We want our own corded, two-wheel-drive robotic pool cleaner for people with family pools up to 12 by 6 m and 4 m deep. They're tired of brushing by hand. It should scrub and vacuum the floor and climb the walls in a 2.5 hour cycle, moving about 16 cubic metres of water an hour. It has to stop grit down to 0.15 mm and hold at least 3.5 litres of dirt. The owner must be able to empty it at the poolside without tools and without turning the machine over.

Power is fixed: our poolside box gives 30 V DC and 150 W at most, through a 10 mm floating cable, 15 m long, that ends in a two-pole sealed plug for an M16 panel socket. Everything electrical in the cleaner must be IP68. It lives in chlorinated or salt water and dries in full sun. Keep it under 10.5 kg dry, and inside 550 x 480 x 320 mm without the cable, so that it fits our standard carton. People will haul it out dripping, by its grip or by the cable, so allow for a 150 N pull at either.

Plan on 40,000 a year and a build cost of 150 euros, without the box and cable. We're a normal appliance maker, with our own presses, toolroom and assembly lines, and regular suppliers for electronics, castings, machined and sheet metal, springs, motors, textiles, foam and rubber.

---

**What has to move, and how hard**

I start with the water. 16 m³/h is 4.4 litres a second. At 0.05 bar that is 5,000 Pa x 0.0044 m³/s = 22 W of useful work. An 80 W pump motor giving 0.27 N m at 2,800 rpm puts 79 W into the shaft, so the pump needs only 28% efficiency. A plain moulded propeller should manage that. The pump draws 3.6 A and the two traction motors 0.55 A each in cleaning. With the electronics that makes 4.72 A, or 142 W of the 150 W. When the wheels need more, the controller trims the pump.

Under water the machine should weigh little, but not nothing. I aim for about 7 N, an estimate still to be tested, with the air in the motor block and four foam floats adding to the lift of the plastics. The body floods. Two floats go in the lid, to keep the centre of buoyancy above the centre of mass.

**Where the pump and filter go**

A filter that opens from below would mean turning over a dripping machine of nearly 10 kg, which the brief rules out. So the filter drops into a well from the top, under a lid that opens 100 degrees.

An upright pump would press the machine down best. But motor, wall and duct stack to 95 + 3.5 + 141.5 = 240 mm, straight through the filter. Tilted to rise rearward at 30 degrees, the pump lies under the filter's sloping floor and blows out at the back. The jet leaves an 80 mm duct at 0.88 m/s and pushes with 1,000 x 0.0044 x 0.88 = 3.9 N: 3.4 N forward and 2 N onto the surface.

Water enters behind the brush through a slot whose throat is 242 x 20 mm, at about 0.9 m/s. It rises in a duct at the front of the canister and spills over a weir. A silicone flap there keeps dirt from falling back when the pump stops. Behind the weir the room measures (67 x 105 + 154 x 55) mm² in side view. Times 244 mm of width, plus 0.2 litre of sump, that is 4.0 litres. The open cloth is 343 cm² in the top, 341 in the floor and 165 in the sides, 849 cm² together, so water crosses it at about 0.05 m/s. The cloth is 100 micron polyester, moulded into PP frames.

**One motor a side for wheel and brush**

The brush could have its own motor. That adds a motor, a gearbox and another rotating seal, which a 150 euro build can't carry well. Instead each front wheel holds a ring gear of 120 teeth, module 1.5. A 14-tooth drive pinion turns the ring, and the ring turns a second 14-tooth pinion on that side's half of the brush. The price is that a brush half always turns with its wheel.

Each traction motor gives 0.036 N m at 5,000 rpm. Three dry stages give 30:1 and the ring 8.57:1, together 257:1. The wheel turns at 19.4 rpm, which is 0.21 m/s on a 208 mm tyre, and the brush at 167 rpm. At 75% efficiency the wheel gets 0.036 x 257 x 0.75 = 6.9 N m. The brush takes 0.3 x 8.57 = 2.6 of that and leaves about 4.3. Pushing 7 N needs only 0.4 N m per wheel, so grip sets the limit and torque doesn't.

Putting the whole reduction in the dry gearbox is the other choice. Its last gear, of 15 mm pitch radius, would then see 10 N m at the current limit, or 667 N on a tooth. With the last stage in the wheel it sees 0.052 x 30 x 0.8 = 1.25 N m, or 83 N. Root stress is 6 x 83 x 1.75 / (7.5 x 1.58²) = 47 MPa. Cold acetal stands that briefly. At 70 C it yields near 40, so the controller must stop a jam and limit the current further when hot.

The wet pinions run in bought polymer bushes in the gear guard, so the wheel puts only torque on the output shaft. The guard is symmetrical about the line midway between its two pinions, and one mould serves both sides. The wheels run on polymer bearings with glass balls, which can't rust, 23 mm apart on moulded stub axles.

**Three shafts through one dry wall**

Motors, gearboxes and control board share one block of glass-filled PP, closed by 18 screws on a 3 mm EPDM cord in a 2.3 mm groove, a squeeze of 23%. Each 8 mm output shaft is 316 stainless, ground where the seal runs, and passes an O-ring and a lip seal. Its outer end is turned down to 7 mm behind a 15 degree cone, so the lip rides over it without meeting the flat.

The pump seal sits in a 316 carrier that is screwed metal to metal onto the motor. It fixes the O-ring's squeeze and leads motor heat into the water, which a plastic carrier would do poorly. At 40,000 a year I have it metal injection moulded, because milling its lobes and groove from bar would waste metal and machine time.

**Shells and small parts**

At this volume nearly everything else is injection moulded, with 2.8 mm shell walls, draft, and cored holes for thread-forming screws. Visible shells are ASA for the sun. The chassis is glass-filled PP, stiff and indifferent to water. The dry gearbox cases are glass-filled PA6. Tyres and brush mats are TPU. Floats, mesh and flat flaps are die-cut.

The cable is held by a grommet moulded onto its jacket and slid into the grip deck. A clamp steadies it further on, and it runs behind the right side panel to the sealed plug. Inside the block, each motor lead and the supply lead has a loop and a plug that fits no other header.

**Putting it together and getting back in**

Gearboxes come first, then the block, which can be leak-tested before it goes up into the chassis. Deck and brush housing follow, then cable, front shell, base plate and brush roller. Next are rear cover, filter and lid, then side panels, guards and wheels, and last the propeller and grille through the rear. The cable is laid in from the front and side and threaded through nothing.

The owner lifts the filter out by its handle and unclips its top. A brush mat unbuttons in place, and a wheel comes off after its cap and one screw. The whole roller comes out only after the front wheels and brush pinions. The motor block is the awkward one: wheels, guards, side panels, base plate, grille, propeller and flow guide must come off first.

**Check against the brief**

- Size: met. 488 long over brush and rear cover, 422 wide over the wheels, 279 high.
- Mass: not shown yet. Block 3.0, chassis and shells 2.9, lid 0.5, wheels 1.8, brush 0.7, filter 0.6: 9.5 kg by estimate, too near 10.5 until summed from the model and weighed.
- Supply: 142 W in cleaning, on the given cable and socket. The controller's limit of 4.9 A makes 148 W with the electronics. Whether the shunts' error fits into the other 2 W isn't shown, and must be worked out.
- Flow of 16 m³/h: to be tested.
- Grit: not met yet. The cloth stops 0.1 mm, but suction can lift the filter's top by its 0.2 mm of play, enough for 0.15 mm grit, and a 2.6 mm wide air slot in the lid's skirt lets some water past the filter. Pool water also slips in round the top's front, 0.3 mm above the deck and 0.2 mm below the skirt. More gets into the pump's room through the chassis, where the 10 mm cable has a hole of 19 x 12 mm, the duct a gap of 0.4 mm all round and the base plate's tongues 0.3 mm a side. The canister's foot can lift too. Before release the top must seal under the shut lid, on the canister and at its front against deck, chassis and skirt, and the slot must let air out but no water in. Cable and duct each need a soft collar where they pass the chassis, and tongues and foot a seal. The model doesn't have these seals yet, and its slot still lets water in. Grit, trapped air and the force to latch the lid must then be tested.
- Dirt: met, 4.0 litres.
- Emptying without tools or turning over: met.
- Pool in 2.5 hours: to be tested. A brush of 2 x 129.5 mm at 0.21 m/s sweeps about 490 m². Floor and walls at 4 m depth are 216 m², so there are 2.3 passes for overlap.
- Walls: to be tested, and my main doubt. Climbing, the jet carries 3.4 of the 7 N and the tyres must hold 3.6. At a friction of 0.5 that needs 7.2 N on the front wheels, which alone drive. The jet gives 2, and suction under the belly must find the other 5, plus what the weight tips onto the rear wheels. This must be worked out, and foam added if it falls short.
- 150 N at grip or cable: to be tested through deck, posts, brush housing and chassis.
- IP68 at 4 m, where the pressure is 0.4 bar: to be tested. Near 3,000 rpm a plain lip seal takes only about 0.2 bar, so the pump needs a pressure-rated one.
- Chlorine, salt and sun: materials chosen for it, to be tested. The latch spring must be 316, not 304, and the acetal button, wet gears, wheel bearings and brush caps of grades that stand sun and chlorine.
- 40,000 a year: not shown yet. The processes suit it, but press hours must be worked out and a metal injection moulder found.
- 150 euros: not costed. The shared ring gear, the symmetrical guards, the common axles and caps and the moulded seal carrier serve it.

Two more weak spots. The centre of buoyancy lies only about 2 mm above that of mass, by estimate, so the machine rights itself weakly, and more foam must go up into the lid. The traction motors have no heat sink and depend on the controller to stop them when the block gets hot. A full cycle's heat must be worked out, and a sink added if it trips them.

design.py (build123d, millimetres) builds the pieces and their assembly, and ends with product, the parts list, where each made piece names the folder of its shop programs. Its other words: bodies: what moves as one, the first standing still; joins: how the copies of a body hold; joints: a tree, each at 0 in the pose drawn; after: joints that move first; holds_by: the pair that keeps a setting, or hand, or load; stops: copies that meet at the end of a range; couples: gears, screws, belts and cables; rolls: how it runs on the floor; springs: their two ends; cables: drawn only; order: each copy with the way it comes from, and how far; show: about six seconds of the product at work; comes_out: pulls right out; along: threaded on before the wire is fixed; yearly: how many are made in a year; spec: the ratings, loads, sizes and flows of such a product; drives: what moves each axis; tools: tool points with their payload. Part 1 of 4:

FILE: design.py
"""Corded two-wheel-drive robotic pool cleaner. x across, y rearward from the front axle, z up."""

from functools import cache
from math import acos, copysign, cos, degrees, hypot, pi, radians, sin, sqrt, tan

from build123d import *


# ---------------------------------------------------------------- sizes
# An outline is a list of corners (u, v), or (u, v, radius); side outlines are (y, z), plans (x, y).
WALL, GAP, SEAM = 2.8, 0.3, 0.6  # shell wall
DRAFT, SLIGHT, LAND = 1, 0.6, 2.9  # degrees on walls and in bores, and the length of a seat that has none
PILOT, CLEAR = 0.8, 1.1  # holes for thread-forming screws, times the screw
BODY_SCREW, SMALL_SCREW, FINE_SCREW, AXLE_SCREW = 4.2, 3.5, 2.9, 5.5

# Wheels
FRONT_R, REAR_R, WHEELBASE = 104, 92, 287
FRONT_AXLE, REAR_AXLE = (0, FRONT_R), (WHEELBASE, REAR_R)
WHEEL_X, TYRE_W, TYRE_T, TYRE_LIP = 169, 42, 7, 11
STRETCH = 0.003  # tyres and brush mats are this much smaller than their seats; lips, keys and hooks hold them
RIM_Z, TYRE_KEYS, TYRE_KEY = 2.6, 9, (8, 1.6)  # barbed keys on the rim's inner edge snap into blind pockets in the tyre
FRONT_SPOKE, REAR_SPOKE, TYRE_TURN = 4, 51, -7  # the last is the angle from a sucker to a spoke
SUCKERS, SUCKER_D, RIB_H, REAR_GROOVES = 18, 14, 1.5, 60
HUB_D, BEARING_D, BEARING_BORE, BEARING_W = 34, 28, 15, 7  # 6902 size
BEARING_X = (170, 193)  # one within the ring gear's teeth, one outboard of them
AXLE_X, AXLE_FLANGE, AXLE_SPIGOT, AXLE_SCREW_R = 160, 4.5, 20, 17
AXLE_PILOT = 13  # the spigot reaches through guard and panel into the chassis
AXLE_END = BEARING_X[1] + BEARING_W + 0.1
CAP_SEAT, CAP_BEAD, CAP_GAP = BEARING_D / 2 + 0.1, 0.35, 14
CAP_X, WASHER_T, DISH, SPOKES = 207, 1.6, 35, 39  # heights of the dish and the spokes above the inner face

# Wet gears: one ring in each front wheel meshes with the drive pinion and the brush pinion
WET_M, RING_Z, PINION_Z, SHIFT = 1.5, 120, 14, 0.3
DEDENDUM, ROOT_ROUND, RING_ROUND = 1.35, 0.6, 0.3  # times the module, for all gears; the last two are the heights of the full-round roots of outer and inner teeth
RING_X, WET_FACE, RING_SCREW_R, JOURNAL = 171, 8, 58, 14
RING_KEYS, RING_KEY_W, RING_COLLAR = 6, 3, 6  # keys in the wheel's rim take the torque from notches in the ring's collar
MESH_R = WET_M * (RING_Z - PINION_Z) / 2
BRUSH_ANGLE, DRIVE_ANGLE = -137, -28
BISECTOR = (BRUSH_ANGLE + DRIVE_ANGLE) / 2
GUARD_X, GUARD_R, GUARD_SEAM = 157, 95, 0.8
GUARD_PEG_R, GUARD_PEG_D, GUARD_PEG_L, PEG_SEAT_X = 61, 9, 14, 151.5  # the peg that clocks the guard in the chassis
BUSH_D, BUSH_L, BUSH_FLANGE, BUSH_TOP = 16, 10, (22, 1), RING_X - 0.4  # flanged plain bearing 14 x 16 x 10
NOSE_SCREW_R, NOSE_SCREW_ANGLE = 50, 150  # from the bisector

# Brush
BRUSH_R, BLADE_ROWS, BLADES, BLADE_GAP = 50.5, 20, 5, (5, 2.4)  # on fitted tyres each row bends back 0.5 on the floor; gaps at root and tip
TUBE_D, TUBE_WALL, TUBE_X, TUBE_L, MAT_T = 58, 2, 8.5, 129.5, 2.2
FLANGE_R, FLANGE_T, HEX_AF, SUPPORT_W = 32, 2.3, 10, 9
HOOKS, HOOK_W, HOOK_T, TONGUE_L, SEAM_GAP = 6, 9, 2.6, 5.5, 1.2  # the mat's seam: its tongues reach this far past the tube's hooks
FLOOD_HOLES, FLOOD_D, FLOOD_R = 6, 9, 20.4  # in both ends of a roller, so that it fills with water and drains
BRUSH_PIN, HEX_TURN, CAP_BARB = (8, 40), 24, (12, 0.7, 3.2)  # width, height and place of the idle cap's two barbs
SUPPORT_SCREW_Z, SUPPORT_PAD, SUPPORT_HOOK_Z, SUPPORT_HOOK = 105, 3.5, 48, 4

# Skin. The seam is the lid's lower edge; the belly is the underside.
LID_SEAM = [(-110, 186.6), (-20, 187.6), (66, 195), (83, 215), (200, 232), (400, 247.2)]
BELLY = [(-3.4, 12), (100, 14, 300), (237, 26, 300), (300, 38, 120), (340, 58, 60), (358, 80)]
BELLY_STEP, SKID_X, SKID_Y = (239, 3.5), (76, 112), (52, 290)  # a step in the side panels' lower edge, and ribs under the base plate
CHEEK = [(-84, 91), (-90, 52, 60), (-84, 24, 22), (-50, 15, 40), BELLY[0]]
NOSE_LAP = [(-25, 91), (-25, 138), (34, 138.7)]  # joint of front shell and side panel, behind the wheel
NOSE_X, NOSE_END = 155, 44
# z, then (x, y) from the middle of the front round the corner
NOSE_ROWS = [(5, 0, -104, 60, -103, 115, -100, 145, -96, 152, -87, 155, -62),
             (50, 0, -102, 60, -101, 115, -98, 145, -94, 152, -85, 155, -62),
             (91, 0, -92, 60, -91, 115, -88, 145, -84, 152, -77, 155, -62),
             (122, 0, -94, 60, -93, 115, -90, 143, -85, 151.5, -76, 155, -60),
             (150, 0, -98, 60, -97, 112, -92, 139, -83, 150.5, -70, 155, -50),
             (165, 0, -97, 60, -96, 110, -90, 136, -78, 149, -61, 154, -38),
             (177, 0, -90, 58, -89, 106, -83, 130, -69, 145, -49, 151, -25),
             (187, 0, -77, 55, -76, 100, -72, 122, -58, 138, -38, 146, -14),
             (196, 0, -61, 52, -60, 93, -57, 113, -44, 129, -25, 139, -2)]
# y, then x at each of FLANK_Z
FLANK_Z = (4, 60, 120, 165, 205, 252)
FLANK_ROWS = [(-100, 154, 155, 155, 155, 149, 137), (-20, 155, 156, 156, 155, 149, 137),
              (40, 154, 156, 156, 155, 150, 141), (110, 150, 152, 154, 155, 153, 146),
              (180, 148, 150, 152, 153, 152, 145), (250, 147, 149, 150, 149, 147, 139),
              (310, 142, 144, 145, 143, 140, 130), (350, 133, 135, 136, 134, 129, 119),
              (388, 119, 121, 122, 120, 115, 105)]
# Rear wheel arch: y, height of its lip, x of its lip, height of its crown
ARCH_ROWS = [(150, 112, 143, 128), (175, 130, 154, 152), (205, 149, 160, 177), (240, 170, 164, 198), (280, 184, 168, 212),
             (320, 189, 168, 216), (350, 186, 167, 211), (368, 179, 163, 200), (384, 170, 132, 186)]
TAIL_Y = 379
SCOOP_FROM, SCOOP_TO, SCOOP_R = (161, 62, 213), (155, 222, 238), 21
# y, crown, foot of the spine (x, z), crease (x, z), shoulder (x, z), hem below the seam (x, z)
LID_ROWS = [(-82, 176, 22, 175, 88, 176, 96, 166, 100, 153), (-70, 188, 24, 187, 99, 192, 108, 180, 113, 162),
            (-55, 200, 26, 199, 109, 208, 123, 191, 130, 168), (-40, 210.5, 30, 209.5, 114, 219, 133, 198, 140, 174),
            (-25, 228, 37, 220, 117, 226, 138, 202, 145, 176), (-8, 247, 46, 233, 119, 232, 141, 206, 149, 178),
            (20, 264, 59, 244, 121, 242, 144, 212, 151, 180), (70, 275, 74, 254, 122, 252, 145, 223, 153, 188),
            (150, 279, 85, 261, 120, 259, 144, 239, 153, 211), (230, 276, 92, 261, 114, 260, 138, 246, 148, 222),
            (285, 271, 94, 260, 111, 259, 131, 248, 141, 226), (315, 262, 93, 257, 108, 256, 128, 249, 136, 228),
            (332, 251, 90, 249, 106, 248, 125, 245, 132, 225), (343, 237, 87, 235, 103, 234, 120, 231, 126, 214)]
LID_GATE = (-152.6, 58, 10)  # x, y and width of the flat where the gate is cut off
LID_NOTCH = [(-101, -90), (-98, -49, 12), (0, -43, 400), (98, -49, 12), (101, -90)]
MOUTH = [(146, 0), (146, 95, 60), (138, 154, 34), (-138, 154, 34), (-146, 95, 60), (-146, 0)]
MOUTH_Y, MOUTH_FOOT = -90, 12.3
MOUTH_BACK = [(-6.5, -10), (-6.5, 63, 20), (-26, 100, 8), (-26, 170)]
MOUTH_SCREW, MOUTH_TAB_X = (8, 66), 141.6

# Grip deck, cable and latch
DECK_Z, DECK_T, DECK_SCREW = 183, 3, (137, 8)
GRIP = [(-30, -68, 10), (94, -66, 12), (94, -30, 12), (-30, -30, 10)]
DECK_POSTS = [(-60, -36), (105, -34)]
CABLE_AT, CABLE_D, GROMMET_D = (-50, -56), 10, 22
CABLE_BEND, BEND_Z, ANCHOR_D, ANCHOR_T, ANCHOR_ANGLE, ANCHOR_CATCH = 31, 192, 33, 4, 50, 0.6  # the grommet's elbow and flange
CLAMP_AT, CLAMP_X, CLAMP_PITCH = (52, 163), 141, 26
BUTTON = [(-33, -6.5, 3), (-13, -31, 12), (13, -31, 12), (33, -6.5, 3)]
THUMB_Y, THUMB_DEPTH, THUMB_R = -18, 0.8, 150  # the dish for the thumb
PIVOT, PRESS_ANGLE, ARM_Y, TONGUE_W = (14, 242.5), 5, (-17.5, -10.5), 15
HOLDER_Z, HOLDER_T, HOLDER_SCREW, TOWER_Z = 219, 2.5, (24, 12), 240
HOOK, BARB = 3.5, 28  # the catch faces lean along the hook's swing, so that a pull on the lid doesn't open it
HOOK_RAMP = (15, 2)  # its foot lies so far below the hook's tip and ahead of the arm's back, so that the swinging lid lands it on the deck's edge
RECESS_X, RECESS_Y, RECESS_TOP = 108, (-50, -25), 211
SPRING_Y, SPRING_D, SPRING_WIRE, SPRING_FREE = 1, 8, 0.8, 28
SPRING_L = PIVOT[1] - 1.5 - HOLDER_Z - HOLDER_T
HINGE, HINGE_X, HINGE_PIN, LID_OPEN = (342, 238), 68, (4, 40), 100
LUG_T, LUG_PITCH, LUGS = 3.3, 3.6, 11
SKIRT_Y, RIB_T = (30, 260.8), 1.2  # the lid shuts the filter well with a skirt

# Chassis and filter well
CHASSIS_X, CHASSIS_Z, CHASSIS_TOP, CHASSIS_WALL, SIDE_DRAFT = 132, 36, 222, 3, 0.55
CHASSIS_FOOT = [(-2, CHASSIS_Z), (258, CHASSIS_Z), (300, 56), (314, 56)]
CHASSIS_FRONT = [(18, CHASSIS_TOP), (-4, 206), (-4, 140), (-19, 125), (-19, 96), (-2, 62)]
BULKHEAD_S, BULKHEAD_T, CABLE_WAY = 64, 2.6, (203.5, 78)
WELL = [(0, 26), (34, 26), (35, 90), (100, 108), (262, 193), (263, 232), (-3.5, 232)]
WELL_SUMP, SUMP_X = [(20, 42), (58, 42), (94, 110), (94, 125), (20, 125)], 64
BASE_SCREW_X, BASE_SCREW_Y = 136.5, (46, 130, 245)
FLOAT, FLOAT_T = [(135, 122, 8), (256, 108, 8), (256, 194, 8), (135, 186, 8)], 10
FLOAT_PEGS, PEG_D = [(160, 155), (232, 155)], 8
LID_FLOAT = (62, 135, 240)  # foot of the first peg for two floats in the lid, which lift the centre of buoyancy above that of mass
INLET_W, INLET_Y, INLET_TOP = 245, (5, 28), 26
BASE_RIB_X, BASE_RIB_Y = (-70, 0, 70), (46, 256)
LIP_Y, DRAIN_X, DRAIN_Y, DRAIN_PITCH, DRAIN_FLAP_T = 37, 34, (150, 190), 14, 1.5
DRAIN_HINGE = DRAIN_Y[0] - 10
COVER_SCREWS, COVER_EAR_X, COVER_SEAT_X = [(347, 142), (340, 100)], 106, 118
COVER_PIN, COVER_MOUNT, COVER_BOSS = (326, 114), (316, 165), 8.6  # the cover's own seat and screw in a lug on each wall of the chassis

# Filter
FILTER_WALL, FILTER_TOP, FILTER_X, WEIR_Z, MESH_T, MESH_LAP = 2.2, 214, 121.7, 165, 0.12, 4
FILTER_RIM, FILTER_PLAY = 8, 0.2  # depth of the top's rim in the canister, and its play under the lid
FILTER_STOPS = [(119.5, 120), (119.5, 185), (119.5, 250), (40, 250)]  # posts in the lid hold the top down against the pump
FILTER_SEAT = (121, 230)  # x and front end of the well's two ribs under the canister's tail
CANISTER = [(4.2, INLET_TOP), (29.6, INLET_TOP), (30.3, 97), (98, 116), (254, 198), (254.5, 224), (0.7, 224)]
CANISTER_SUMP = [(20, 48), (54, 48), (89, 114), (89, 130), (20, 130)]
HOOD, HOOD_X = [(-0.8, DECK_Z + DECK_T + GAP), (3, FILTER_TOP, 18), (257, FILTER_TOP)], 129.2
SIDE_WINDOW = [(40, 110, 4), (96, 126, 4), (228, 196, 2), (40, 196, 4)]
TOP_WINDOW, FLOOR_WINDOW = (58, 243, 113), (8, 166, 113)  # from, to, half width
CATCH_Y, CATCH_W, CATCH_Z, CATCH_OUT = 120, 14, 199, 1.5
HANDLE_Y, HANDLE_W, HANDLE_TOP = (70, 204), 22, 245
MESH_HOLE_D = 8  # in the top mesh, round the handle's screws and the mould's pins for them
FLAP_SCREW_X, FLAP_Y, FLAP_T = (-90, -30, 30, 90), 40, 2.5

# Motor block
BLOCK_WALL, SPLIT_Z, TRAY_Z, BLOCK_FLANGE, RIM_T, RIM_W = 3.5, 47, 36, 4, 4.2, 10.5
BLOCK_X, WING_X, WEDGE_X, WING_Y, BAR_Y, WEDGE_Y = 117.5, 78.5, 48, 46.5, (96.5, 162.5), 254
BAR_SIDE = [(40, 30), (170, 30), (170, 78), (150, 97.5, 12), (72, 97.5, 12), (40, 77.5)]
BLOCK_SCREWS = [(98, 40.5), (123.5, 48), (123.5, 92), (123.5, 160), (66, 168.5), (54, 238), (66, 90.5), (72.5, 52)]
BLOCK_MIDDLE_SCREWS, MOUNTS, MOUNT_D = (90.5, 260), [(108, 76), (144, 76)], 9
CORD_D, GROOVE_W, GROOVE_H = 3, 3.9, 2.3
PUMP_FACE, PUMP_ANGLE, WEDGE_R = (234, 124), 30, 38
CARRIER_R, CARRIER_T, CARRIER_RING, CARRIER_CORD, SEAL_TOP = 33, 3, 56, 2, 7
PUMP_D, PUMP_L, PUMP_SCREW_R, PUMP_SEAL, PUMP_TIP = 58, 95, 21, 22, 31.5  # seal 8 x 22 x 7
CARRIER_HUB, CARRIER_LOBE, GUIDE_THREAD, PUMP_CRADLE_Y = 16, 4.5, 6.5, 167
GUIDE_S, GUIDE_SCREW_X, CAGE_END, DUCT_D, REAR_S = 10, 24, 36, 78, 141.5
OUTLET_D, GRILLE_T, GRILLE_SCREW_X = 86, 5, 50
PROP_D, PROP_S, PROP_BLADES, PROP_FOOT = 76, 45, 3, 16
SOCKET_AT, SOCKET_D = (215, 76), 16  # M16 x 1.5
BOARD_AT, BOARD_SIZE, BOARD_HOLES, BOARD_T = (0, 210, 47), (84, 76), (74, 66), 1.6
BOARD_R, BOARD_HOLE_D, VOLTS = 3, 3.2, 30
# No plug fits another's header: place, JST series and poles; for each series pitch, hole, depth, mated height and length beyond the pins
BOARD_PLUGS = {"supply": (-22, 30, "VH", 2), "pump": (22, 30, "VH", 3), "left": (34, -21, "XH", 2), "right": (-34, -21, "XH", 3)}
PLUG_SERIES = {"VH": (3.96, 1.7, 8.5, 16, 3.9), "XH": (2.5, 1, 5.8, 10, 4.9)}
DESICCANT_Y, DESICCANT = 126, (36, 26, 8)

# Gearbox: stages (module, pinion, wheel) from the output back to the motor; heights from the motor's face
STAGES = [(1, 12, 30), (0.8, 12, 36), (0.6, 12, 48)]
CENTRES = [sum(m * (a + b) / 2 for m, a, b in STAGES[:k]) for k in range(4)]
BOX_X, BOX_R, BOX_WALL, BOX_FLOOR, BOX_SPLIT, BOX_H = 87.5, 18.8, 2.2, 2.5, 11.5, 25.5
BOX_EARS = [(x, y) for x in (10, 48) for y in (-22.5, 22.5)]
SHELF_AT, SHELF_T, SPIGOT_D, BOX_PAD = (82.5, 18.5), 3, 14.2, 0.6
GEAR_PIN, GEAR_PIN_L, GEAR_PIN_Z = 3, 24, 0.7  # the pins are captive between blind holes in case and lid
PLANES = (3, 8.5, 14.5, 22.5)  # where the three gear planes begin, and the last ends
HUB_GATE_R, WEB_GATE_R, GATE_RELIEF = 3.3, 8, (2, 0.6)  # where the gears are gated, and width and depth of the rings in case and lid that clear the gates
MOTOR_D, MOTOR_L, MOTOR_SHAFT, MOTOR_PCD = 37, 57, 3.2, 25
SHAFT_D, SHAFT_X, SHAFT_L, SHAFT_FLAT, FLAT_L, SHAFT_CHAMFER = 8, 95, 47, 3, 15, 0.5
END_D, END_FLAT, END_L, SEAL_CONE = 7, 2.5, 14, 15  # the outer end is thinner than the seal's lip, which rides up a cone of this angle
SEAL_X, SEAL_D, SEAL_W = 120.3, 16, 5  # seal 8 x 16 x 5
SEAL_BOSS_D, SEAL_BOSS_X = 22, 131.7  # the seal's boss reaches into a saddle in the chassis' wall


def polar(centre, r, angle):
    return centre[0] + r * cos(radians(angle)), centre[1] + r * sin(radians(angle))


def along_pump(s, n=0):
    """(y, z) of the place s along the pump's axis from its face, and n above the axis."""
    return polar(polar(PUMP_FACE, s, PUMP_ANGLE), n, PUMP_ANGLE + 90)


def height(line, u):
    """v on the open outline at u."""
    a, b = next((a, b) for a, b in zip(line, line[1:]) if a[0] <= u <= b[0])
    return a[1] + (b[1] - a[1]) * (u - a[0]) / (b[0] - a[0])


def lean(rise, angle=DRAFT):
    return rise * tan(radians(angle))


BRUSH_AXIS, DRIVE_AXIS = polar(FRONT_AXLE, MESH_R, BRUSH_ANGLE), polar(FRONT_AXLE, MESH_R, DRIVE_ANGLE)
NOSE_SCREW = polar(FRONT_AXLE, NOSE_SCREW_R, BISECTOR + NOSE_SCREW_ANGLE)
GUARD_PEG = polar(FRONT_AXLE, GUARD_PEG_R, BISECTOR)
PUMP_SCREWS = [polar((0, 0), PUMP_SCREW_R, 45 + 90 * k) for k in range(4)]
AXLE_SCREWS = {axle: [polar(axle, AXLE_SCREW_R, BISECTOR + 120 * k) for k in range(3)] for axle in (FRONT_AXLE, REAR_AXLE)}
PANEL_SEAT = {FRONT_AXLE: GUARD_X - 4, REAR_AXLE: AXLE_X - 3}
REAR = [(BELLY[-1][0] + 0.3, BELLY[-1][1] + 0.4), (369, 97, 60), (378, 126, 80), (*along_pump(REAR_S, -46), 12), along_pump(REAR_S, 53)]
REAR_FOOT = polar(REAR[0], 0.8, PUMP_ANGLE + 90)  # the lower edge has a land here
SIDES = (1, -1)
DRAIN_SCREWS = [(a * DRAIN_X + b * DRAIN_PITCH, DRAIN_HINGE, height(BELLY, DRAIN_HINGE)) for a in SIDES for b in SIDES]
X, Y, Z = Vector(1, 0, 0), Vector(0, 1, 0), Vector(0, 0, 1)
PUMP_WAY = Vector(0, cos(radians(PUMP_ANGLE)), sin(radians(PUMP_ANGLE)))


# ---------------------------------------------------------------- sketch planes and sketches
def side(x):
    return Plane((x, 0, 0), x_dir=Y, z_dir=X)


def front(y):
    return Plane((0, y, 0), x_dir=X, z_dir=-Y)


def plan(z):
    return Plane.XY.offset(z)


def pump_plane(s):
    return Plane((0, *along_pump(s)), x_dir=-X, z_dir=PUMP_WAY)


def outline(plane, corners):
    """The closed wire through the corners, rounded where they have a radius."""
    marks = []
    for a, b, c in zip([corners[-1], *corners], corners, [*corners[1:], corners[0]]):
        p = Vector(*b[:2])
        if len(b) < 3:
            marks.append([p])
            continue
        back, on = (Vector(*a[:2]) - p).normalized(), (Vector(*c[:2]) - p).normalized()
        half = acos(back.dot(on)) / 2
        reach = b[2] / tan(half)
        marks.append([p + back * reach, p + (back + on).normalized() * (b[2] / sin(half) - b[2]), p + on * reach])
    marks = [[plane.from_local_coords(p) for p in m] for m in marks]
    edges = []
    for m, following in zip(marks, [*marks[1:], marks[0]]):
        edges += [Edge.make_three_point_arc(*m)] if len(m) > 1 else []
        edges += [Edge.make_line(m[-1], following[0])] if (m[-1] - following[0]).length > 1e-6 else []
    return Wire(edges)


def sketch(plane, corners):
    return Face(outline(plane, corners))


def shifted(line, by, closed=False):
    """The outline moved to its left."""
    moved = []
    for k, b in enumerate(line):
        legs = [(line[k - 1], b)] * (k > 0 or closed) + [(b, line[(k + 1) % len(line)])] * (k < len(line) - 1 or closed)
        left = [Vector(p[1] - q[1], q[0] - p[0]).normalized() for p, q in legs]
        step = (left[0] + left[-1]) * (by / (1 + left[0].dot(left[-1])))
        turn = 1 if left[0].cross(left[-1]).Z > 0 else -1
        moved.append((b[0] + step.X, b[1] + step.Y, *(max(r - turn * by, 0.3) for r in b[2:])))
    return moved


def inset(corners, by):
    area = sum(a[0] * b[1] - a[1] * b[0] for a, b in zip(corners, [*corners[1:], corners[0]]))
    return shifted(corners, by if area > 0 else -by, closed=True)


def band(line, thickness):
    """A wall along an open outline, on its left."""
    return [*line, *shifted(line, thickness)[::-1]]


def oblong(u0, u1, v0, v1, *radius):
    return [(u0, v0, *radius), (u1, v0, *radius), (u1, v1, *radius), (u0, v1, *radius)]


def both(half):
    """An outline from its right half."""
    return [*half, *((-c[0], *c[1:]) for c in half[::-1])]


def slab(plane, corners, depth, draft=0):
    """An extrusion that narrows by the draft as it leaves the plane."""
    if not draft:
        return Solid.extrude(sketch(plane, corners), plane.z_dir * depth)
    return Solid.make_loft([outline(plane, corners), outline(plane.offset(depth), inset(corners, lean(abs(depth), draft)))], ruled=True)


def across(corners, half):
    """A side outline extruded to both sides."""
    return slab(side(-half), corners, 2 * half)


def box_between(x, y, z):
    return slab(plan(z[0]), oblong(*sorted(x), *y), z[1] - z[0])


def widening(half, z, draft, top=260):
    """All between two side faces that lie half from the middle at z and open upward by the draft."""
    return slab(front(420), both([(half - lean(z, draft), 0), (half + lean(top - z, draft), top)]), 560)


def post(at, way, length, d, draft=0):
    """A round boss or hole that narrows by the draft as it leaves its root."""
    plane = Plane(at, z_dir=way)
    return Solid.make_cone(d / 2, d / 2 - lean(length, draft), length, plane) if draft else Solid.make_cylinder(d / 2, length, plane)


def pilot(at, way, depth, screw):
    """A cored hole with a lead-in for a thread-forming screw."""
    r = PILOT * screw / 2 + lean(screw, SLIGHT)
    return turned([(0, -0.5), (r + 0.4, -0.5), (r + 0.4, 0), (r, 0.5), (r - lean(depth, SLIGHT), depth), (0, depth)]).moved(Location(Plane(at, z_dir=way)))


def turned(profile):
    """A profile (r, z) revolved about z."""
    return Solid.revolve(sketch(Plane.XZ, profile), 360, Axis.Z)


def d_hole(r, flat, mouth, floor):
    """A bore with a flat toward +x: true to size at its floor, and drafted from there."""
    land, grow = floor + copysign(LAND, mouth - floor), lean(abs(mouth - floor) - LAND, SLIGHT)
    key = slab(front(r + 1), [(flat, floor), (flat, land), (flat + grow, mouth), (r + 1, mouth), (r + 1, floor)], 2 * r + 2)
    return turned([(0, floor), (r, floor), (r, land), (r + grow, mouth), (0, mouth)]) - key


def round_about(shapes, count, start=0):
    return [shape.rotate(Axis.Z, start + 360 * k / count) for k in range(count) for shape in shapes]


def gear(z, module, teeth, shift, ring=False):
    """Involute teeth of 20 degrees with full-round roots and a tooth toward +x; for a ring, the room inside its teeth."""
    pitch, play = module * teeth / 2, 0.1 * module
    base = pitch * cos(radians(20))
    tip, root = (pitch + module * (shift + rise) for rise in ((-1, DEDENDUM) if ring else (1, -DEDENDUM)))
    inner, outer = (tip, root - module * RING_ROUND) if ring else (root + module * ROOT_ROUND, tip)
    involute = lambda r: sqrt(max(r * r / base ** 2 - 1, 0)) - acos(min(base / r, 1))
    half = lambda r: degrees((module * (pi / 2 + 2 * shift * tan(radians(20))) + (play if ring else -play)) / (2 * pitch) + involute(pitch) - involute(r))
    at = lambda r, angle: Vector(*polar((0, 0), r, angle), z)
    close = lambda a, b, angle, is_root: Edge.make_three_point_arc(a, at(root, angle), b) if is_root else Edge.make_line(a, b)
    radii, edges = (inner, (max(inner, base) + 2 * pitch + outer) / 4, outer), []
    for k in range(teeth):
        middle = 360 * k / teeth
        up, down = ([at(r, middle + way * half(r)) for r in radii] for way in (-1, 1))
        edges += [Edge.make_three_point_arc(*up), close(up[-1], down[-1], middle, ring), Edge.make_three_point_arc(*down[::-1]),
                  close(down[0], at(inner, middle + 360 / teeth - half(inner)), middle + 180 / teeth, not ring)]
    return Face(Wire(edges))


# ---------------------------------------------------------------- lofted skins
def even(rows, count):
    """Rows at even steps on curves that pass through the given ones and never overshoot them."""
    steps = [hypot(b[0] - a[0], max(abs(v - u) for u, v in zip(a[1:], b[1:]))) for a, b in zip(rows, rows[1:])]
    rates = [[(v - u) / h for u, v in zip(a, b)] for a, b, h in zip(rows, rows[1:], steps)]
    slopes = [rates[0], *([2 * p * q / (p + q) if p * q > 0 else 0 for p, q in zip(a, b)] for a, b in zip(rates, rates[1:])), rates[-1]]
    out = []
    for i in range(count):
        s, k = i * sum(steps) / (count - 1), 0
        while k < len(steps) - 1 and s > steps[k]:
            s, k = s - steps[k], k + 1
        t, h = s / steps[k], steps[k]
        out.append([(1 + 2 * t) * (1 - t) ** 2 * a + t * (1 - t) ** 2 * h * p + t * t * (3 - 2 * t) * b + t * t * (t - 1) * h * q
                    for a, b, p, q in zip(rows[k], rows[k + 1], slopes[k], slopes[k + 1])])
    return out


def skin(grid, axis, depth, creases, close, flush=False):
    """A solid lofted along the axis through rows of points, its surface sunk by depth; close gives the corners that shut a row.
    flush: the middle curve runs out along the straights at its ends."""
    middle, wires = grid[len(grid) // 2], []
    runs = [sum((b - a).length for a, b in zip(middle[:j], middle[1:j + 1])) for j in range(len(middle))]
    ends = [0, *creases, len(middle) - 1]
    for i, row in enumerate(grid):
        points = []
        for j, p in enumerate(row):
            legs = [(b - a).normalized() for a, b in zip(row[max(j - 1, 0):j + 1], row[max(j - 1, 0) + 1:j + 2])]
            normal = (legs[0] + legs[-1]).cross(grid[min(i + 1, len(grid) - 1)][j] - grid[max(i - 1, 0)][j]).normalized()
            flat = normal - axis * normal.dot(axis)
            mitre = 2 / (legs[0] + legs[-1]).length if j in creases else 1
            points.append(p + flat * (depth * mitre / flat.dot(flat)))
        run_out = [(points[1] - points[0]).normalized(), (points[-1] - points[-2]).normalized()] if flush else None
        curves = [Edge.make_spline(points[a:b + 1], tangents=run_out if b > a + 1 else None, parameters=runs[a:b + 1], scale=False) for a, b in zip(ends, ends[1:])]
        corners = [points[-1], *close(points), points[0]]
        wires.append(Wire([*curves, *(Edge.make_line(a, b) for a, b in zip(corners, corners[1:]))]))
    return Solid.make_loft(wires)


@cache
def lid_skin(depth):
    grid = []
    for y, crown, xs, zs, xc, zc, xm, zm, xh, zh in even(LID_ROWS, 34):
        half = [(0.5 * xs, zs + 0.8 * (crown - zs)), (0.85 * xs, zs + 0.32 * (crown - zs)), (xs, zs),
                ((xs + xc) / 2, (zs + zc) / 2 - (xc - xs) / 40), (xc, zc), (xm, zm), (xh, zh)]
        grid.append([Vector(x, y, z) for x, z in [*half[::-1], (0, crown), *((-x, z) for x, z in half)]])
    return skin(grid, Y, depth, (2, 4, 10, 12), lambda p: [Vector(q.X, q.Y, 140) for q in (p[-1], p[0])])


@cache
def nose_skin(depth):
    grid = []
    for z, *row in even(NOSE_ROWS, 24):
        half = list(zip(row[::2], row[1::2]))
        x, y = half[-1]
        half.append((x + lean(NOSE_END - y) + 0.45 * (NOSE_X - x), NOSE_END))
        grid.append([Vector(x, y, z) for x, y in [*half[:0:-1], *((-x, y) for x, y in half)]])
    return skin(grid, Z, depth, (1, 11), lambda p: [Vector(q.X, NOSE_END + 10, q.Z) for q in (p[-1], p[0])], flush=True)


@cache
def flank_skin(depth):
    """The left flank, back to just past the middle."""
    grid = [[Vector(x, y, z) for x, z in zip(xs, FLANK_Z)] for y, *xs in even(FLANK_ROWS, 16)]
    return skin(grid, Y, depth, (), lambda p: [Vector(-1, q.Y, q.Z) for q in (p[-1], p[0])])


@cache
def arch_skin(depth):
    grid = [[Vector(x, y, z) for x, z in [(lip - 56, low - 9), (lip - 2, low), (lip, low + 7), (lip - 7, (low + crown) / 2 + 6), (lip - 24, crown), (lip - 56, crown + 8)]]
            for y, low, lip, crown in even(ARCH_ROWS, 20)]
    tail = [(50, 100), (190, 100), (190, TAIL_Y - depth - lean(70, 3)), (50, TAIL_Y - depth + lean(70, 3))]
    return skin(grid, Y, depth, (1,), lambda p: [Vector(60, q.Y, q.Z) for q in (p[-1], p[0])]) & slab(plan(90), tail, 150)


def scoop(depth):
    """The spindle that dents the side panel under the lid."""
    a, b = Vector(*SCOOP_FROM), Vector(*SCOOP_TO)
    length = (b - a).length
    back = Edge.make_spline([(8 + depth, 0, -depth), (SCOOP_R + depth, 0, 0.33 * length), (14 + depth, 0, 0.7 * length), (2 + depth, 0, length + depth)])
    ends = [back @ 1, Vector(0, 0, length + depth), Vector(0, 0, -depth), back @ 0]
    face = Face(Wire([back, *(Edge.make_line(p, q) for p, q in zip(ends, ends[1:]))]))
    return Solid.revolve(face, 360, Axis.Z).moved(Location(Plane(a, x_dir=(X - (b - a) * ((b - a).X / length ** 2)), z_dir=b - a)))


def under_seam(drop=0):
    return across([*((y, z - drop) for y, z in LID_SEAM), (LID_SEAM[-1][0], -20), (LID_SEAM[0][0], -20)], 220)


def beyond_flanks():
    """All that lies outside the room between the side panels."""
    left = slab(side(90), oblong(-90, 384, 8, 248), 100) - flank_skin(WALL + GAP)
    return [left, left.mirror(Plane.YZ)]


def mouth(depth):
    """The brush recess, sunk by depth."""
    return slab(front(MOUTH_Y - 30), inset(MOUTH, depth - lean(30)), -150, DRAFT)


def before_mouth_back(behind):
    line = shifted(MOUTH_BACK, -behind)
    return across([*line, (-130, line[-1][1]), (-130, line[0][1])], 170)


def ceiling(y):
    """Height of the brush housing's top."""
    return MOUTH[2][1] - lean(y - MOUTH_Y)


def nose_side(y):
    return NOSE_X + lean(y - NOSE_ROWS[4][-1])


@cache
def cached(make):
    return make()


# ---------------------------------------------------------------- shells
def heel():
    """Centre of the round heel on the lid's lug, which meets the rear cover when the lid is open."""
    stand = (HINGE[0] - PUMP_FACE[0]) * PUMP_WAY.Y + (HINGE[1] - PUMP_FACE[1]) * PUMP_WAY.Z - REAR_S
    return polar(HINGE, 12, 180 + PUMP_ANGLE + degrees(acos((stand - 2) / 12)) + LID_OPEN)


def lugs(first):
    """Where every other lug of the two hinges begins along x: the rear cover has the first, the lid the second."""
    return [s * HINGE_X + (k - LUGS // 2) * LUG_PITCH - LUG_T / 2 for s in SIDES for k in range(first, LUGS, 2)]


def frame(z, corners, rise):
    """A thin wall round these corners, from its edge at z to its root."""
    return slab(plan(z), inset(corners, -RIB_T / 2), rise, -SIDE_DRAFT) - slab(plan(z), inset(corners, RIB_T / 2), rise, SIDE_DRAFT)


def rib(z, x, y, rise):
    """A rib along y, from its edge at z to its root."""
    return slab(plan(z), oblong(x - RIB_T / 2, x + RIB_T / 2, *y), rise, -SIDE_DRAFT)


def make_lid():
    with BuildPart() as lid:
        x, y, width = LID_GATE
        add([lid_skin(0), slab(side(x), oblong(y - width / 2, y + width / 2, height(LID_SEAM, y) - 1, height(LID_SEAM, y) + 2.4), 3)])
        add(lid_skin(WALL), mode=Mode.SUBTRACT)
        add(under_seam(), mode=Mode.SUBTRACT)
        add(slab(plan(170), LID_NOTCH, 70), mode=Mode.SUBTRACT)
        add(slab(plan(200), BUTTON, 70), mode=Mode.SUBTRACT)
        # the skirt that lands on the chassis and, with the posts, holds the filter down; ribs, latch bosses, keepers and float pegs
        low, middle = HANDLE_Z + FILTER_PLAY, CHASSIS_X - 1.1
        outside = [box_between((s * HOOD_X, s * 140), (0, 300), (low, CHASSIS_TOP)) for s in SIDES]
        vent = slab(plan(low), oblong(-1.3, 1.3, SKIRT_Y[0] - 3, SKIRT_Y[0] + 3), 62, SIDE_DRAFT)  # lets the air out as the cleaner is lowered nose up
        inside = [frame(low, oblong(-middle, middle, *SKIRT_Y), 62).cut(box_between((-140, 140), (SKIRT_Y[0] + 2, 300), (low, CHASSIS_TOP)), vent, *outside)]
        inside += [rib(HINGE[1] + 5, x + LUG_T / 2, (SKIRT_Y[1], HINGE[0] - 16), 32) for x in lugs(1)]
        for s in SIDES:
            inside.append(post((s * HOLDER_SCREW[0], HOLDER_SCREW[1], TOWER_Z), Z, 30, 7, -DRAFT))
            inside.append(slab(plan(PIVOT[1] + 2.2), oblong(s * 12.5 - 0.8, s * 12.5 + 0.8, PIVOT[0] - 4, PIVOT[0] + 4), 25, -DRAFT))
            pegs = [(s * LID_FLOAT[0], LID_FLOAT[1] + y - FLOAT_PEGS[0][0], LID_FLOAT[2]) for y, _ in FLOAT_PEGS]
            inside += [post(at, Z, 35, PEG_D, -SLIGHT) - post(at, Z, 35, PEG_D - 2 * RIB_T, SLIGHT) for at in pegs]
        stops = [(0, sum(HANDLE_Y) / 2, HANDLE_TOP + 3 + FILTER_PLAY), *((s * x, y, low) for s in SIDES for x, y in FILTER_STOPS)]
        inside += [post(at, Z, 56, PEG_D + 1, -SLIGHT) - post(at, Z, 56, PEG_D + 1 - 2 * RIB_T, SLIGHT) for at in stops]
        add([piece & lid_skin(WALL / 2) for piece in inside])
        add([pilot((s * HOLDER_SCREW[0], HOLDER_SCREW[1], TOWER_Z), Z, 12, SMALL_SCREW) for s in SIDES], mode=Mode.SUBTRACT)
        # hinge lugs with their stop heels
        y, z = HINGE
        neck = [(y - 17, z + 4), (y - 11, z + 4, 1), (y - 5, z - 6, 4), (heel()[0], heel()[1] - 1.9), (heel()[0], heel()[1] + 1.9), (y - 17, z + 15.5)]
        for x in lugs(1):
            add([slab(side(x), neck, LUG_T), post((x, *heel()), X, LUG_T, 4)])
            add(post((x, y, z), X, LUG_T, HINGE_PIN[0] + 0.2), mode=Mode.SUBTRACT)
    return lid.part


# The notch above the button's hook, from the arm's face round to the hook's tip
HOOK_TIP = (ARM_Y[0] - HOOK + 0.2, DECK_Z - lean(HOOK, BARB) - 0.1)
HOOK_NOTCH = [(ARM_Y[0] - HOOK + lean(HOLDER_Z + HOLDER_T - DECK_Z - 22, SLIGHT), DECK_Z + 22), (ARM_Y[0], DECK_Z + 16), (ARM_Y[0], HOOK_TIP[1] - lean(HOOK - 0.2, BARB)), HOOK_TIP]


def make_button():
    y, z = PIVOT
    with BuildPart() as button:
        add(lid_skin(-0.8) & slab(plan(200), inset(BUTTON, 0.5), 70))
        add(lid_skin(1.7), mode=Mode.SUBTRACT)
        spot, normal = lid_skin(-0.8).find_intersection_points(Axis((0, THUMB_Y, 300), -Z))[0]
        add(Solid.make_sphere(THUMB_R, Plane(spot + normal * (THUMB_R - THUMB_DEPTH), x_dir=normal, z_dir=X)), mode=Mode.SUBTRACT)
        # arm with its hook, and the tongue with trunnions and spring pip
        foot = HOOK_TIP[1] - HOOK_RAMP[0]
        back = [(ARM_Y[1] + lean(v - HOLDER_Z, SLIGHT), v) for v in (foot, 231)]
        arm = [(ARM_Y[0] - HOOK - lean(250 - HOLDER_Z - HOLDER_T, SLIGHT), 250), *HOOK_NOTCH, (HOOK_TIP[0], HOOK_TIP[1] - 2), (ARM_Y[1] - HOOK_RAMP[1], foot), *back, (-7.5, z - 1.5), (-7.5, 250)]
        add(across(arm, 3) & widening(1.25, foot, SIDE_DRAFT) & lid_skin(0.5))
        add(slab(plan(z - 1.5), oblong(-TONGUE_W / 2, TONGUE_W / 2, -10, BUTTON[0][1] - 0.5), 12) & lid_skin(0.6))
        extrude(sketch(plan(z - 1.5), oblong(-TONGUE_W / 2, TONGUE_W / 2, -10, y)), 3, dir=Z)
        for s in SIDES:
            cheek = [(-10, z - 1), (-10, z - 10.5), (-3, z - 10.5), (y, z - 1.5), (y, z - 1)]
            add(across(cheek, 10) & slab(plan(z - 1), oblong(s * (TONGUE_W / 2 - 2.4), s * TONGUE_W / 2, -12, y + 2)[::s], -10, SLIGHT))
        add(slab(plan(z - 1), oblong(1 - TONGUE_W / 2, TONGUE_W / 2 - 1, -10, -7.6), -9.5, SLIGHT))
        add(post((-14, y, z), X, 28, 3.9))
        add(post((0, SPRING_Y, z - 1.5), -Z, 3, SPRING_D - 2 * SPRING_WIRE - 0.6, 8))
        add(post((0, SPRING_Y, z + 1.5), -Z, 4, 2.5), mode=Mode.SUBTRACT)
    return button.part


def make_latch_holder():
    y, z = PIVOT
    top = HOLDER_Z + HOLDER_T
    pressed = y + (ARM_Y[1] - y) / cos(radians(PRESS_ANGLE)) + lean(z - HOLDER_Z, PRESS_ANGLE)
    with BuildPart() as holder:
        extrude(sketch(plan(HOLDER_Z), both([(8, ARM_Y[0] - HOOK - 2.5, 3), (33, 4, 6), (33, 22, 6)])), HOLDER_T, dir=Z)
        add(post((0, SPRING_Y, top), Z, 3, SPRING_D - 2 * SPRING_WIRE - 0.6, 8))
        add(post((0, SPRING_Y, HOLDER_Z), Z, 3.5, 2.5), mode=Mode.SUBTRACT)
        for s in SIDES:
            middle, at = s * (TONGUE_W / 2 + 1.6), (s * HOLDER_SCREW[0], HOLDER_SCREW[1])
            add(slab(plan(top), oblong(middle - 1.5, middle + 1.5, y - 5.5, y + 5.5), z + 2 - top, 0.8))
            add(post((*at, top), Z, TOWER_Z - top, 12.6, DRAFT))
            add([post((*at, HOLDER_Z), Z, TOWER_Z - HOLDER_T - HOLDER_Z, 8.2, DRAFT), post((*at, top), Z, 30, CLEAR * SMALL_SCREW)], mode=Mode.SUBTRACT)
        add(across([(y - 2.05, z - 2.05, 2.04), (y + 2.05, z - 2.05, 2.04), (y + 2.2, z + 4), (y - 2.2, z + 4)], 12), mode=Mode.SUBTRACT)
        extrude(sketch(plan(HOLDER_Z), oblong(-2.3, 2.3, ARM_Y[0] - HOOK, pressed)), HOLDER_T, dir=Z, mode=Mode.SUBTRACT)
    return holder.part


def make_front_shell():
    with BuildPart() as shell:
        add(nose_skin(0))
        add(nose_skin(WALL), mode=Mode.SUBTRACT)
        add(across([(-120, NOSE_LAP[0][1] + 1), *NOSE_LAP, (NOSE_LAP[-1][0], 220), (-120, 220)], 200) & under_seam(SEAM), mode=Mode.INTERSECT)
        add(mouth(-GAP), mode=Mode.SUBTRACT)
        for s in SIDES:  # spot-faced screw holes behind the gear guards
            add([post((s * 150, *NOSE_SCREW), X * s, 10, CLEAR * BODY_SCREW), post((s * (NOSE_X + 0.8), *NOSE_SCREW), X * s, 5, 9)], mode=Mode.SUBTRACT)
    return shell.part


def make_brush_housing():
    y, z = MOUTH_SCREW
    with BuildPart() as housing:
        add(mouth(0) & before_mouth_back(WALL))
        add(mouth(WALL) & before_mouth_back(0), mode=Mode.SUBTRACT)
        add(nose_skin(0), mode=Mode.INTERSECT)
        add(across([(-120, 170), (-120, 110), *CHEEK[:-1], (-9, MOUTH_FOOT), (20, MOUTH_FOOT), (20, 170)], 170), mode=Mode.INTERSECT)
        add(slab(plan(145), inset(GRIP, 6), 15), mode=Mode.SUBTRACT)
        # tabs to the chassis, journal holes, holes for the deck's screws, and the support's slot and boss
        for s in SIDES:
            add(slab(front(-12), oblong(s * (MOUTH_TAB_X + 1.4) - 1.45, s * (MOUTH_TAB_X + 1.4) + 1.45, z - 12, z + 9), -(y + 19), SIDE_DRAFT))
            add([post((s * 138, y, z), X * s, 10, CLEAR * BODY_SCREW), post((s * 138, *BRUSH_AXIS), X * s, 12, JOURNAL + 1)], mode=Mode.SUBTRACT)
        add([post((*at, 145), Z, 15, CLEAR * BODY_SCREW) for at in DECK_POSTS], mode=Mode.SUBTRACT)
        add(post((0, MOUTH_BACK[2][0] + 1, SUPPORT_SCREW_Z), Y, 11.5, 7.6, DRAFT))
        add([pilot((0, MOUTH_BACK[2][0], SUPPORT_SCREW_Z), Y, 10.5, SMALL_SCREW), box_between((-2.8, 2.8), (-10, 0), (SUPPORT_HOOK_Z - SUPPORT_HOOK - 5.6, SUPPORT_HOOK_Z))], mode=Mode.SUBTRACT)
    return housing.part


def make_grip_deck():
    top, notch, x, y = DECK_Z + DECK_T, CHASSIS_FRONT[1][0] - GAP, *DECK_SCREW
    with BuildPart() as deck:
        extrude(sketch(plan(DECK_Z), both([(150, -95), (150, y + 7), (CHASSIS_X + GAP, y + 7), (CHASSIS_X + GAP, notch), (HOOD_X, notch), (HOOD_X, -1)])), DECK_T, dir=Z)
        add(nose_skin(WALL + GAP), mode=Mode.INTERSECT)
        # the funnel that the fingers go through
        add(slab(plan(DECK_Z + 1), inset(GRIP, -2.3), -36, 10) & nose_skin(WALL + GAP + 0.2))
        add([post((*at, DECK_Z), -Z, 33, 9, 0.6) for at in DECK_POSTS])
        add(mouth(0), mode=Mode.SUBTRACT)
        add(slab(plan(top), GRIP, -40, 10), mode=Mode.SUBTRACT)
        # the grommet's seat opens forward, where the front shell closes it; ribs tie it to the funnel and the post
        u, v, half = *CABLE_AT, GROMMET_D / 2 - ANCHOR_CATCH
        edge, back = u - ANCHOR_D / 2 - 2, DECK_POSTS[0][1]
        ribs = [slab(plan(DECK_Z), corners, -8, DRAFT) for corners in (oblong(edge - 2, edge, v - 16, back + 1), oblong(edge - 2, GRIP[0][0] + 1.5, back - 1, back + 1))]
        add([rib - slab(plan(top), inset(GRIP, -1), -40, 10) for rib in ribs])
        add([post((u, v, DECK_Z), Z, DECK_T, GROMMET_D), slab(plan(DECK_Z), both([(half, 0), (half, -8), (half + 4, -26)]), DECK_T).translate((u, v))], mode=Mode.SUBTRACT)
        # the wall that shuts the recess under the lid's lip
        recess, rise = oblong(-RECESS_X, RECESS_X, -90, RECESS_Y[1], 12), RECESS_TOP - top
        wall = slab(plan(top), recess, rise, SLIGHT) - slab(plan(top), inset(recess, 2.3), rise, -SLIGHT)
        add(wall & across([(RECESS_Y[0], top), (RECESS_Y[0] + 1, top + 12), (RECESS_Y[1] - 4, RECESS_TOP), (0, RECESS_TOP), (0, top)], 120))
        # latch window with its catch, and screw holes
        catch = ARM_Y[0] - 0.5
        add(across([(catch - HOOK, DECK_Z), (catch, DECK_Z - lean(HOOK, BARB)), (catch, DECK_Z)], 4))
        extrude(sketch(plan(DECK_Z), oblong(-5, 5, catch, -5, 1)), DECK_T, dir=Z, mode=Mode.SUBTRACT)
        add([pilot((*at, ceiling(at[1])), Z, 29, BODY_SCREW) for at in DECK_POSTS], mode=Mode.SUBTRACT)
        add([post((s * x, y, DECK_Z), Z, DECK_T, CLEAR * SMALL_SCREW) for s in SIDES], mode=Mode.SUBTRACT)
    return deck.part


def along_cable(d, start, end):
    """A round body about the cable's bend under the deck, between two angles from where the bend begins."""
    middle = Axis((-CABLE_BEND, 0, BEND_Z - DECK_Z), Y)
    return Solid.revolve(Face(Wire.make_circle(d / 2, plan(BEND_Z - DECK_Z))).rotate(middle, start), end - start, middle)


def make_grommet():
    """Moulded onto the cable's jacket, so that its flange takes a pull on the cable to the deck."""
    r, flange = GROMMET_D / 2, ANCHOR_D / 2
    with BuildPart() as grommet:
        revolve(sketch(Plane.XZ, [(0, -ANCHOR_T), (flange, -ANCHOR_T, 1), (flange, 0), (r, 0), (r, DECK_T), (r + 2, DECK_T), (r + 1.8, DECK_T + 2, 1),
                                  (CABLE_D / 2 + 2, DECK_T + 3.5), (0, DECK_T + 3.5)]), Axis.Z)
        add(along_cable(CABLE_D + 5, 15, ANCHOR_ANGLE))
        add(along_cable(CABLE_D, 0, 90), mode=Mode.SUBTRACT)
    return grommet.part


def rear_pad(depth):
    return post((138, *REAR_AXLE), X, AXLE_X - depth - 138, 62 - 2 * depth, 12)


def cover_socket(at, depth):
    return post((COVER_SEAT_X + depth, *at), X, 30, 14.6 - 2 * depth, -2)


def make_side_panel_left():
    lap = shifted(NOSE_LAP, -GAP)
    cheek = [(CHEEK[0][0], lap[0][1] - GAP), *CHEEK[1:]]
    y, rise = BELLY_STEP
    step = [(y, height(BELLY, y) + 0.3), (y + 1, height(BELLY, y) + rise)]
    edge = [*cheek, BELLY[1], (200, height(BELLY, 200), 300), *step, *BELLY[3:-1], (368, 92, 60), (TAIL_Y, 126, 80), (TAIL_Y, 196, 8), (365, 208, 30), (346, 219), (329, 248),
            (NOSE_LAP[-1][0] + GAP, 248), (NOSE_LAP[-1][0] + GAP, lap[1][1]), lap[1], (lap[0][0], cheek[0][1])]
    with BuildPart() as panel:
        add([flank_skin(0), arch_skin(0), rear_pad(0)])
        add(scoop(0), mode=Mode.SUBTRACT)
        add(flank_skin(WALL).fuse(arch_skin(WALL), rear_pad(3)) - scoop(WALL), mode=Mode.SUBTRACT)
        add(slab(side(100), edge, 100) & under_seam(SEAM), mode=Mode.INTERSECT)
        # the cheek's edge turns in to meet the brush housing
        add(slab(side(154), inset(band(cheek, WALL), 0.1), MOUTH[0][0] + GAP - 154, 2))
        # axle seats, screw sockets and holes behind the wheels
        add(post((PANEL_SEAT[FRONT_AXLE], *FRONT_AXLE), X, GUARD_X - PANEL_SEAT[FRONT_AXLE], 46))
        for at in COVER_SCREWS:
            add(cover_socket(at, 0) & flank_skin(WALL / 2))
            add([cover_socket(at, WALL), post((110, *at), X, 20, CLEAR * BODY_SCREW)], mode=Mode.SUBTRACT)
        for axle, screws in AXLE_SCREWS.items():
            add([post((150, *axle), X, 15, AXLE_SPIGOT + 0.2), *(post((150, *at), X, 15, CLEAR * BODY_SCREW) for at in screws)], mode=Mode.SUBTRACT)
        add([post((145, *at), X, 15, d) for at, d in ((BRUSH_AXIS, JOURNAL + 2), (DRIVE_AXIS, JOURNAL + 2), (GUARD_PEG, GUARD_PEG_D + 1))], mode=Mode.SUBTRACT)
    return panel.part


def make_side_panel_right():
    left = cached(make_side_panel_left)
    with BuildPart() as panel:
        add(mirror(left, Plane.YZ, mode=Mode.PRIVATE))
    return panel.part

def make_gear_guard():
    """The flared disc between the body and a front wheel; +x lies midway between the two pinions."""
    bushes = [polar((0, 0), MESH_R, way * (DRIVE_ANGLE - BISECTOR)) for way in SIDES]
    rim, top, floor = WHEEL_X - GUARD_X - 1.5, BUSH_TOP - BUSH_FLANGE[1] - GUARD_X, BUSH_TOP - BUSH_L - GUARD_X - 0.2
    with BuildPart() as guard:
        revolve(sketch(Plane.XZ, [(0, 0), (GUARD_R - 8, 0, 3), (GUARD_R, rim - 2.5, 2), (GUARD_R - 0.1, rim), (GUARD_R - 2.7, rim), (GUARD_R - 9.4, 3, 2), (0, 3)]), Axis.Z)
        # the seam between front shell and cheek runs on across the flare
        seam = [(GUARD_R - 8.5, -1), (GUARD_R - 8.5, 0.5), (GUARD_R - 0.7, rim - 2.2), (GUARD_R - 0.6, rim - 1), (GUARD_R + 1, rim - 1), (GUARD_R + 1, -1)]
        add(round_about([slab(front(GUARD_SEAM / 2), seam, GUARD_SEAM)], 2, 90), mode=Mode.SUBTRACT)
        # seats of the two pinions' bushes with six straight crush ribs each, the peg, and holes for the axle and the screws
        add([post((*at, 2), Z, top - 2, BUSH_FLANGE[0], DRAFT) & post((0, 0, 2), Z, top, 2 * GUARD_R - 15, -42) for at in bushes])
        r = BUSH_D / 2 + 0.02
        seat = turned([(0, -1), (r - 0.6, -1), (r - 0.6, floor), (r, floor), (r + lean(top - floor, SLIGHT), top - 0.5), (r + 0.6, top), (0, top)])
        crush = slab(front(0.8), [(r - 0.06, floor), (r - 0.06, top - 1.2), (r + 0.3, top - 0.6), (r + 1, top - 0.6), (r + 1, floor)], 1.6)
        add([seat.cut(*round_about([crush], 6)).translate(at) for at in bushes], mode=Mode.SUBTRACT)
        r, tip = GUARD_PEG_D / 2, GUARD_PEG_D / 2 - lean(GUARD_PEG_L - 1, SLIGHT)
        add(turned([(0, 0), (r, 0), (tip, 1 - GUARD_PEG_L), (tip - 0.7, -GUARD_PEG_L), (0, -GUARD_PEG_L)]).translate((GUARD_PEG_R, 0)))
        add(post((GUARD_PEG_R, 0, 3), -Z, GUARD_PEG_L + 1, GUARD_PEG_D - 4.4, SLIGHT), mode=Mode.SUBTRACT)
        Hole((AXLE_SPIGOT + 0.2) / 2)
        with PolarLocations(AXLE_SCREW_R, 3):
            Hole(CLEAR * BODY_SCREW / 2)
        with Locations(*(polar((0, 0), NOSE_SCREW_R, way * NOSE_SCREW_ANGLE) for way in SIDES)):
            Hole(6)
    return guard.part


def lug_inside(z):
    """x of the inner face of the chassis' lug for the rear cover."""
    return CHASSIS_X - 3 + lean(z - COVER_PIN[1], SIDE_DRAFT)


GRILLE_EARS = oblong(-GRILLE_SCREW_X - 4, GRILLE_SCREW_X + 4, -4, 4, 3.9)


def make_rear_cover():  # the back of the cleaner
    y, z = HINGE
    foot = polar(HINGE, -10.5, PUMP_ANGLE)
    lug = [polar(foot, 4.7, PUMP_ANGLE + 90), polar(foot, -4.7, PUMP_ANGLE + 90), polar(HINGE, -4.4, PUMP_ANGLE + 90), polar(HINGE, 4.4, PUMP_ANGLE + 90)]
    ear = [along_pump(REAR_S - 1.4, 50), along_pump(REAR_S - 25, 50), (309, 165), (320, 108), (331, 96), (364, 91), (376.5, 126), (377, 156)]
    with BuildPart() as cover:
        add(across(band(REAR, WALL), 150))
        add([*beyond_flanks(), across([polar(REAR_FOOT, -10, PUMP_ANGLE), polar(REAR_FOOT, 10, PUMP_ANGLE), polar(REAR_FOOT, 10, PUMP_ANGLE - 90)], 150)], mode=Mode.SUBTRACT)
        # ribs that lead the open lid's load to the ears, and the outlet with its grille's seats
        inner = pump_plane(REAR_S - 1.4)
        add(slab(inner, oblong(-COVER_EAR_X, COVER_EAR_X, 46.4, 49), -23, SLIGHT))
        add([slab(inner, oblong(s * x - 1, s * x + 1, -42, 48), -18, SLIGHT) for s in SIDES for x in range(GRILLE_SCREW_X, COVER_EAR_X - 10, 10)])
        seats = [inner.from_local_coords((s * GRILLE_SCREW_X, 0)) for s in SIDES]
        add([post(at, -PUMP_WAY, length, d, DRAFT) for at in seats for length, d in ((3.8, 13), (13.5, 7.6))])
        add([post(pump_plane(REAR_S - 8).origin, PUMP_WAY, 10, OUTLET_D), slab(pump_plane(REAR_S - WALL), inset(GRILLE_EARS, -GAP), 5),
             *(pilot(at - PUMP_WAY * (WALL - 1.4), -PUMP_WAY, 11, SMALL_SCREW) for at in seats)], mode=Mode.SUBTRACT)
        for s in SIDES:
            x = s * COVER_EAR_X
            add(across(ear, 150) & slab(pump_plane(REAR_S), oblong(-x - 1.7, -x + 1.7, -130, 50), -78, 0.6))
            add([post((x, *at), X * s, COVER_SEAT_X - COVER_EAR_X, COVER_BOSS, DRAFT) for at in COVER_SCREWS])
            ends = [(COVER_PIN, CHASSIS_X + 1), (COVER_MOUNT, lug_inside(COVER_MOUNT[1] - COVER_BOSS / 2))]
            add([post((x, *at), X * s, end - COVER_EAR_X, COVER_BOSS, SLIGHT) for at, end in ends])
            braces = [band(COVER_SCREWS, 1.8), *(oblong(u, height([p[::-1] for p in ear[5:]], v) + 0.6, v - 0.9, v + 0.9) for u, v in COVER_SCREWS)]
            add([slab(side(x), brace, s * (COVER_SEAT_X - COVER_EAR_X - 0.5), DRAFT) for brace in braces])
            # gussets tie the two long bosses to the wall and to each other
            limit = slab(plan(90), both([(CHASSIS_X - 3.5, 300), (CHASSIS_X - 3.5, COVER_PIN[0] + 5), (COVER_SEAT_X + 2, 364), (COVER_SEAT_X + 2, 380)]), 110)
            gussets = [*([COVER_MOUNT, along_pump(REAR_S - 1.4, n)] for n in (-2, -32)), [COVER_MOUNT, COVER_PIN], [COVER_PIN, (375.5, 124)]]
            add([slab(side(x), band(shifted(line, -1.3), 2.6), s * 23, SLIGHT) & limit for line in gussets])
            add([pilot((s * COVER_SEAT_X, *at), -X * s, 11.5, BODY_SCREW) for at in COVER_SCREWS], mode=Mode.SUBTRACT)
            add([pilot((s * end, *at), -X * s, end - COVER_EAR_X - 2, BODY_SCREW) for at, end in ends], mode=Mode.SUBTRACT)
        for x in lugs(0):
            add((slab(side(x), lug, LUG_T) + post((x, y, z), X, LUG_T, 9)) & slab(pump_plane(REAR_S - 1), oblong(-x - LUG_T, -x, 30, 60), 16, SLIGHT))
            add(post((x, y, z), X, LUG_T, HINGE_PIN[0] - 0.05), mode=Mode.SUBTRACT)
        add([post((s * (max(lugs(0)) + LUG_T), y, z), -X * s, 0.8, HINGE_PIN[0] + 1.2, 45) for s in SIDES], mode=Mode.SUBTRACT)
    return cover.part


def belly_plane(x, y):
    """The underside at (x, y), its normal pointing down."""
    slope = Vector(0, 1, height(BELLY, y + 0.5) - height(BELLY, y - 0.5))
    return Plane((x, y, height(BELLY, y)), x_dir=X, z_dir=slope.cross(X))


def inlet(depth):
    """The inlet's collar, sunk by depth."""
    return slab(plan(10), inset(oblong(-INLET_W / 2 - 3, INLET_W / 2 + 3, INLET_Y[0] - 3, INLET_Y[1] + 3, 5), depth), INLET_TOP - 10, 6)


def base_tower(x, y, depth):
    return post((x, y, CHASSIS_Z - depth), -Z, 30, 13.2 - 1.6 * depth, -DRAFT)


def above_belly(depth):
    line = shifted([(-30, BELLY[0][1] - 0.5), *BELLY[1:-1], (376, 102)], depth)
    return across([*line, (line[-1][0], 130), (line[0][0], 130)], 200)


def wall_ways():
    """The saddles of the motor block's seal bosses, and the cable's way, in the chassis' walls: side, place, half width and half height."""
    r = SEAL_BOSS_D / 2 - lean(CHASSIS_X - BLOCK_X - 1, SLIGHT) + 0.04
    return [*((s, DRIVE_AXIS, r, r) for s in SIDES), (-1, CABLE_WAY, CABLE_D - 0.5, CABLE_D / 2 + 1)]


def sill():
    """The wall on the base plate that shuts the pump's room against the chassis, with a tongue in each slot."""
    middle = CHASSIS_X - 1.1
    wall = frame(80, oblong(-middle, middle, -0.3, CHASSIS_FOOT[-1][0] - 1.3), -70)
    room = [across([(-5, 0), (-5, CHASSIS_Z), *CHASSIS_FOOT[1:-1], (330, CHASSIS_FOOT[-1][1]), (330, 0)], 140)]
    for s, (y, z), w, h in wall_ways():
        tongue = slab(side(s * 126), [(y - w - lean(z - 20) + GAP, 20), (y + w + lean(z - 20) - GAP, 20), (y + w - GAP, z - h / 2), (y - w + GAP, z - h / 2)], s * 8)
        room.append(tongue - slab(side(s * 126), oblong(y - w, y + w, z - h, z + h, h - 0.1), s * 8))
    return wall & room[0].fuse(*room[1:])
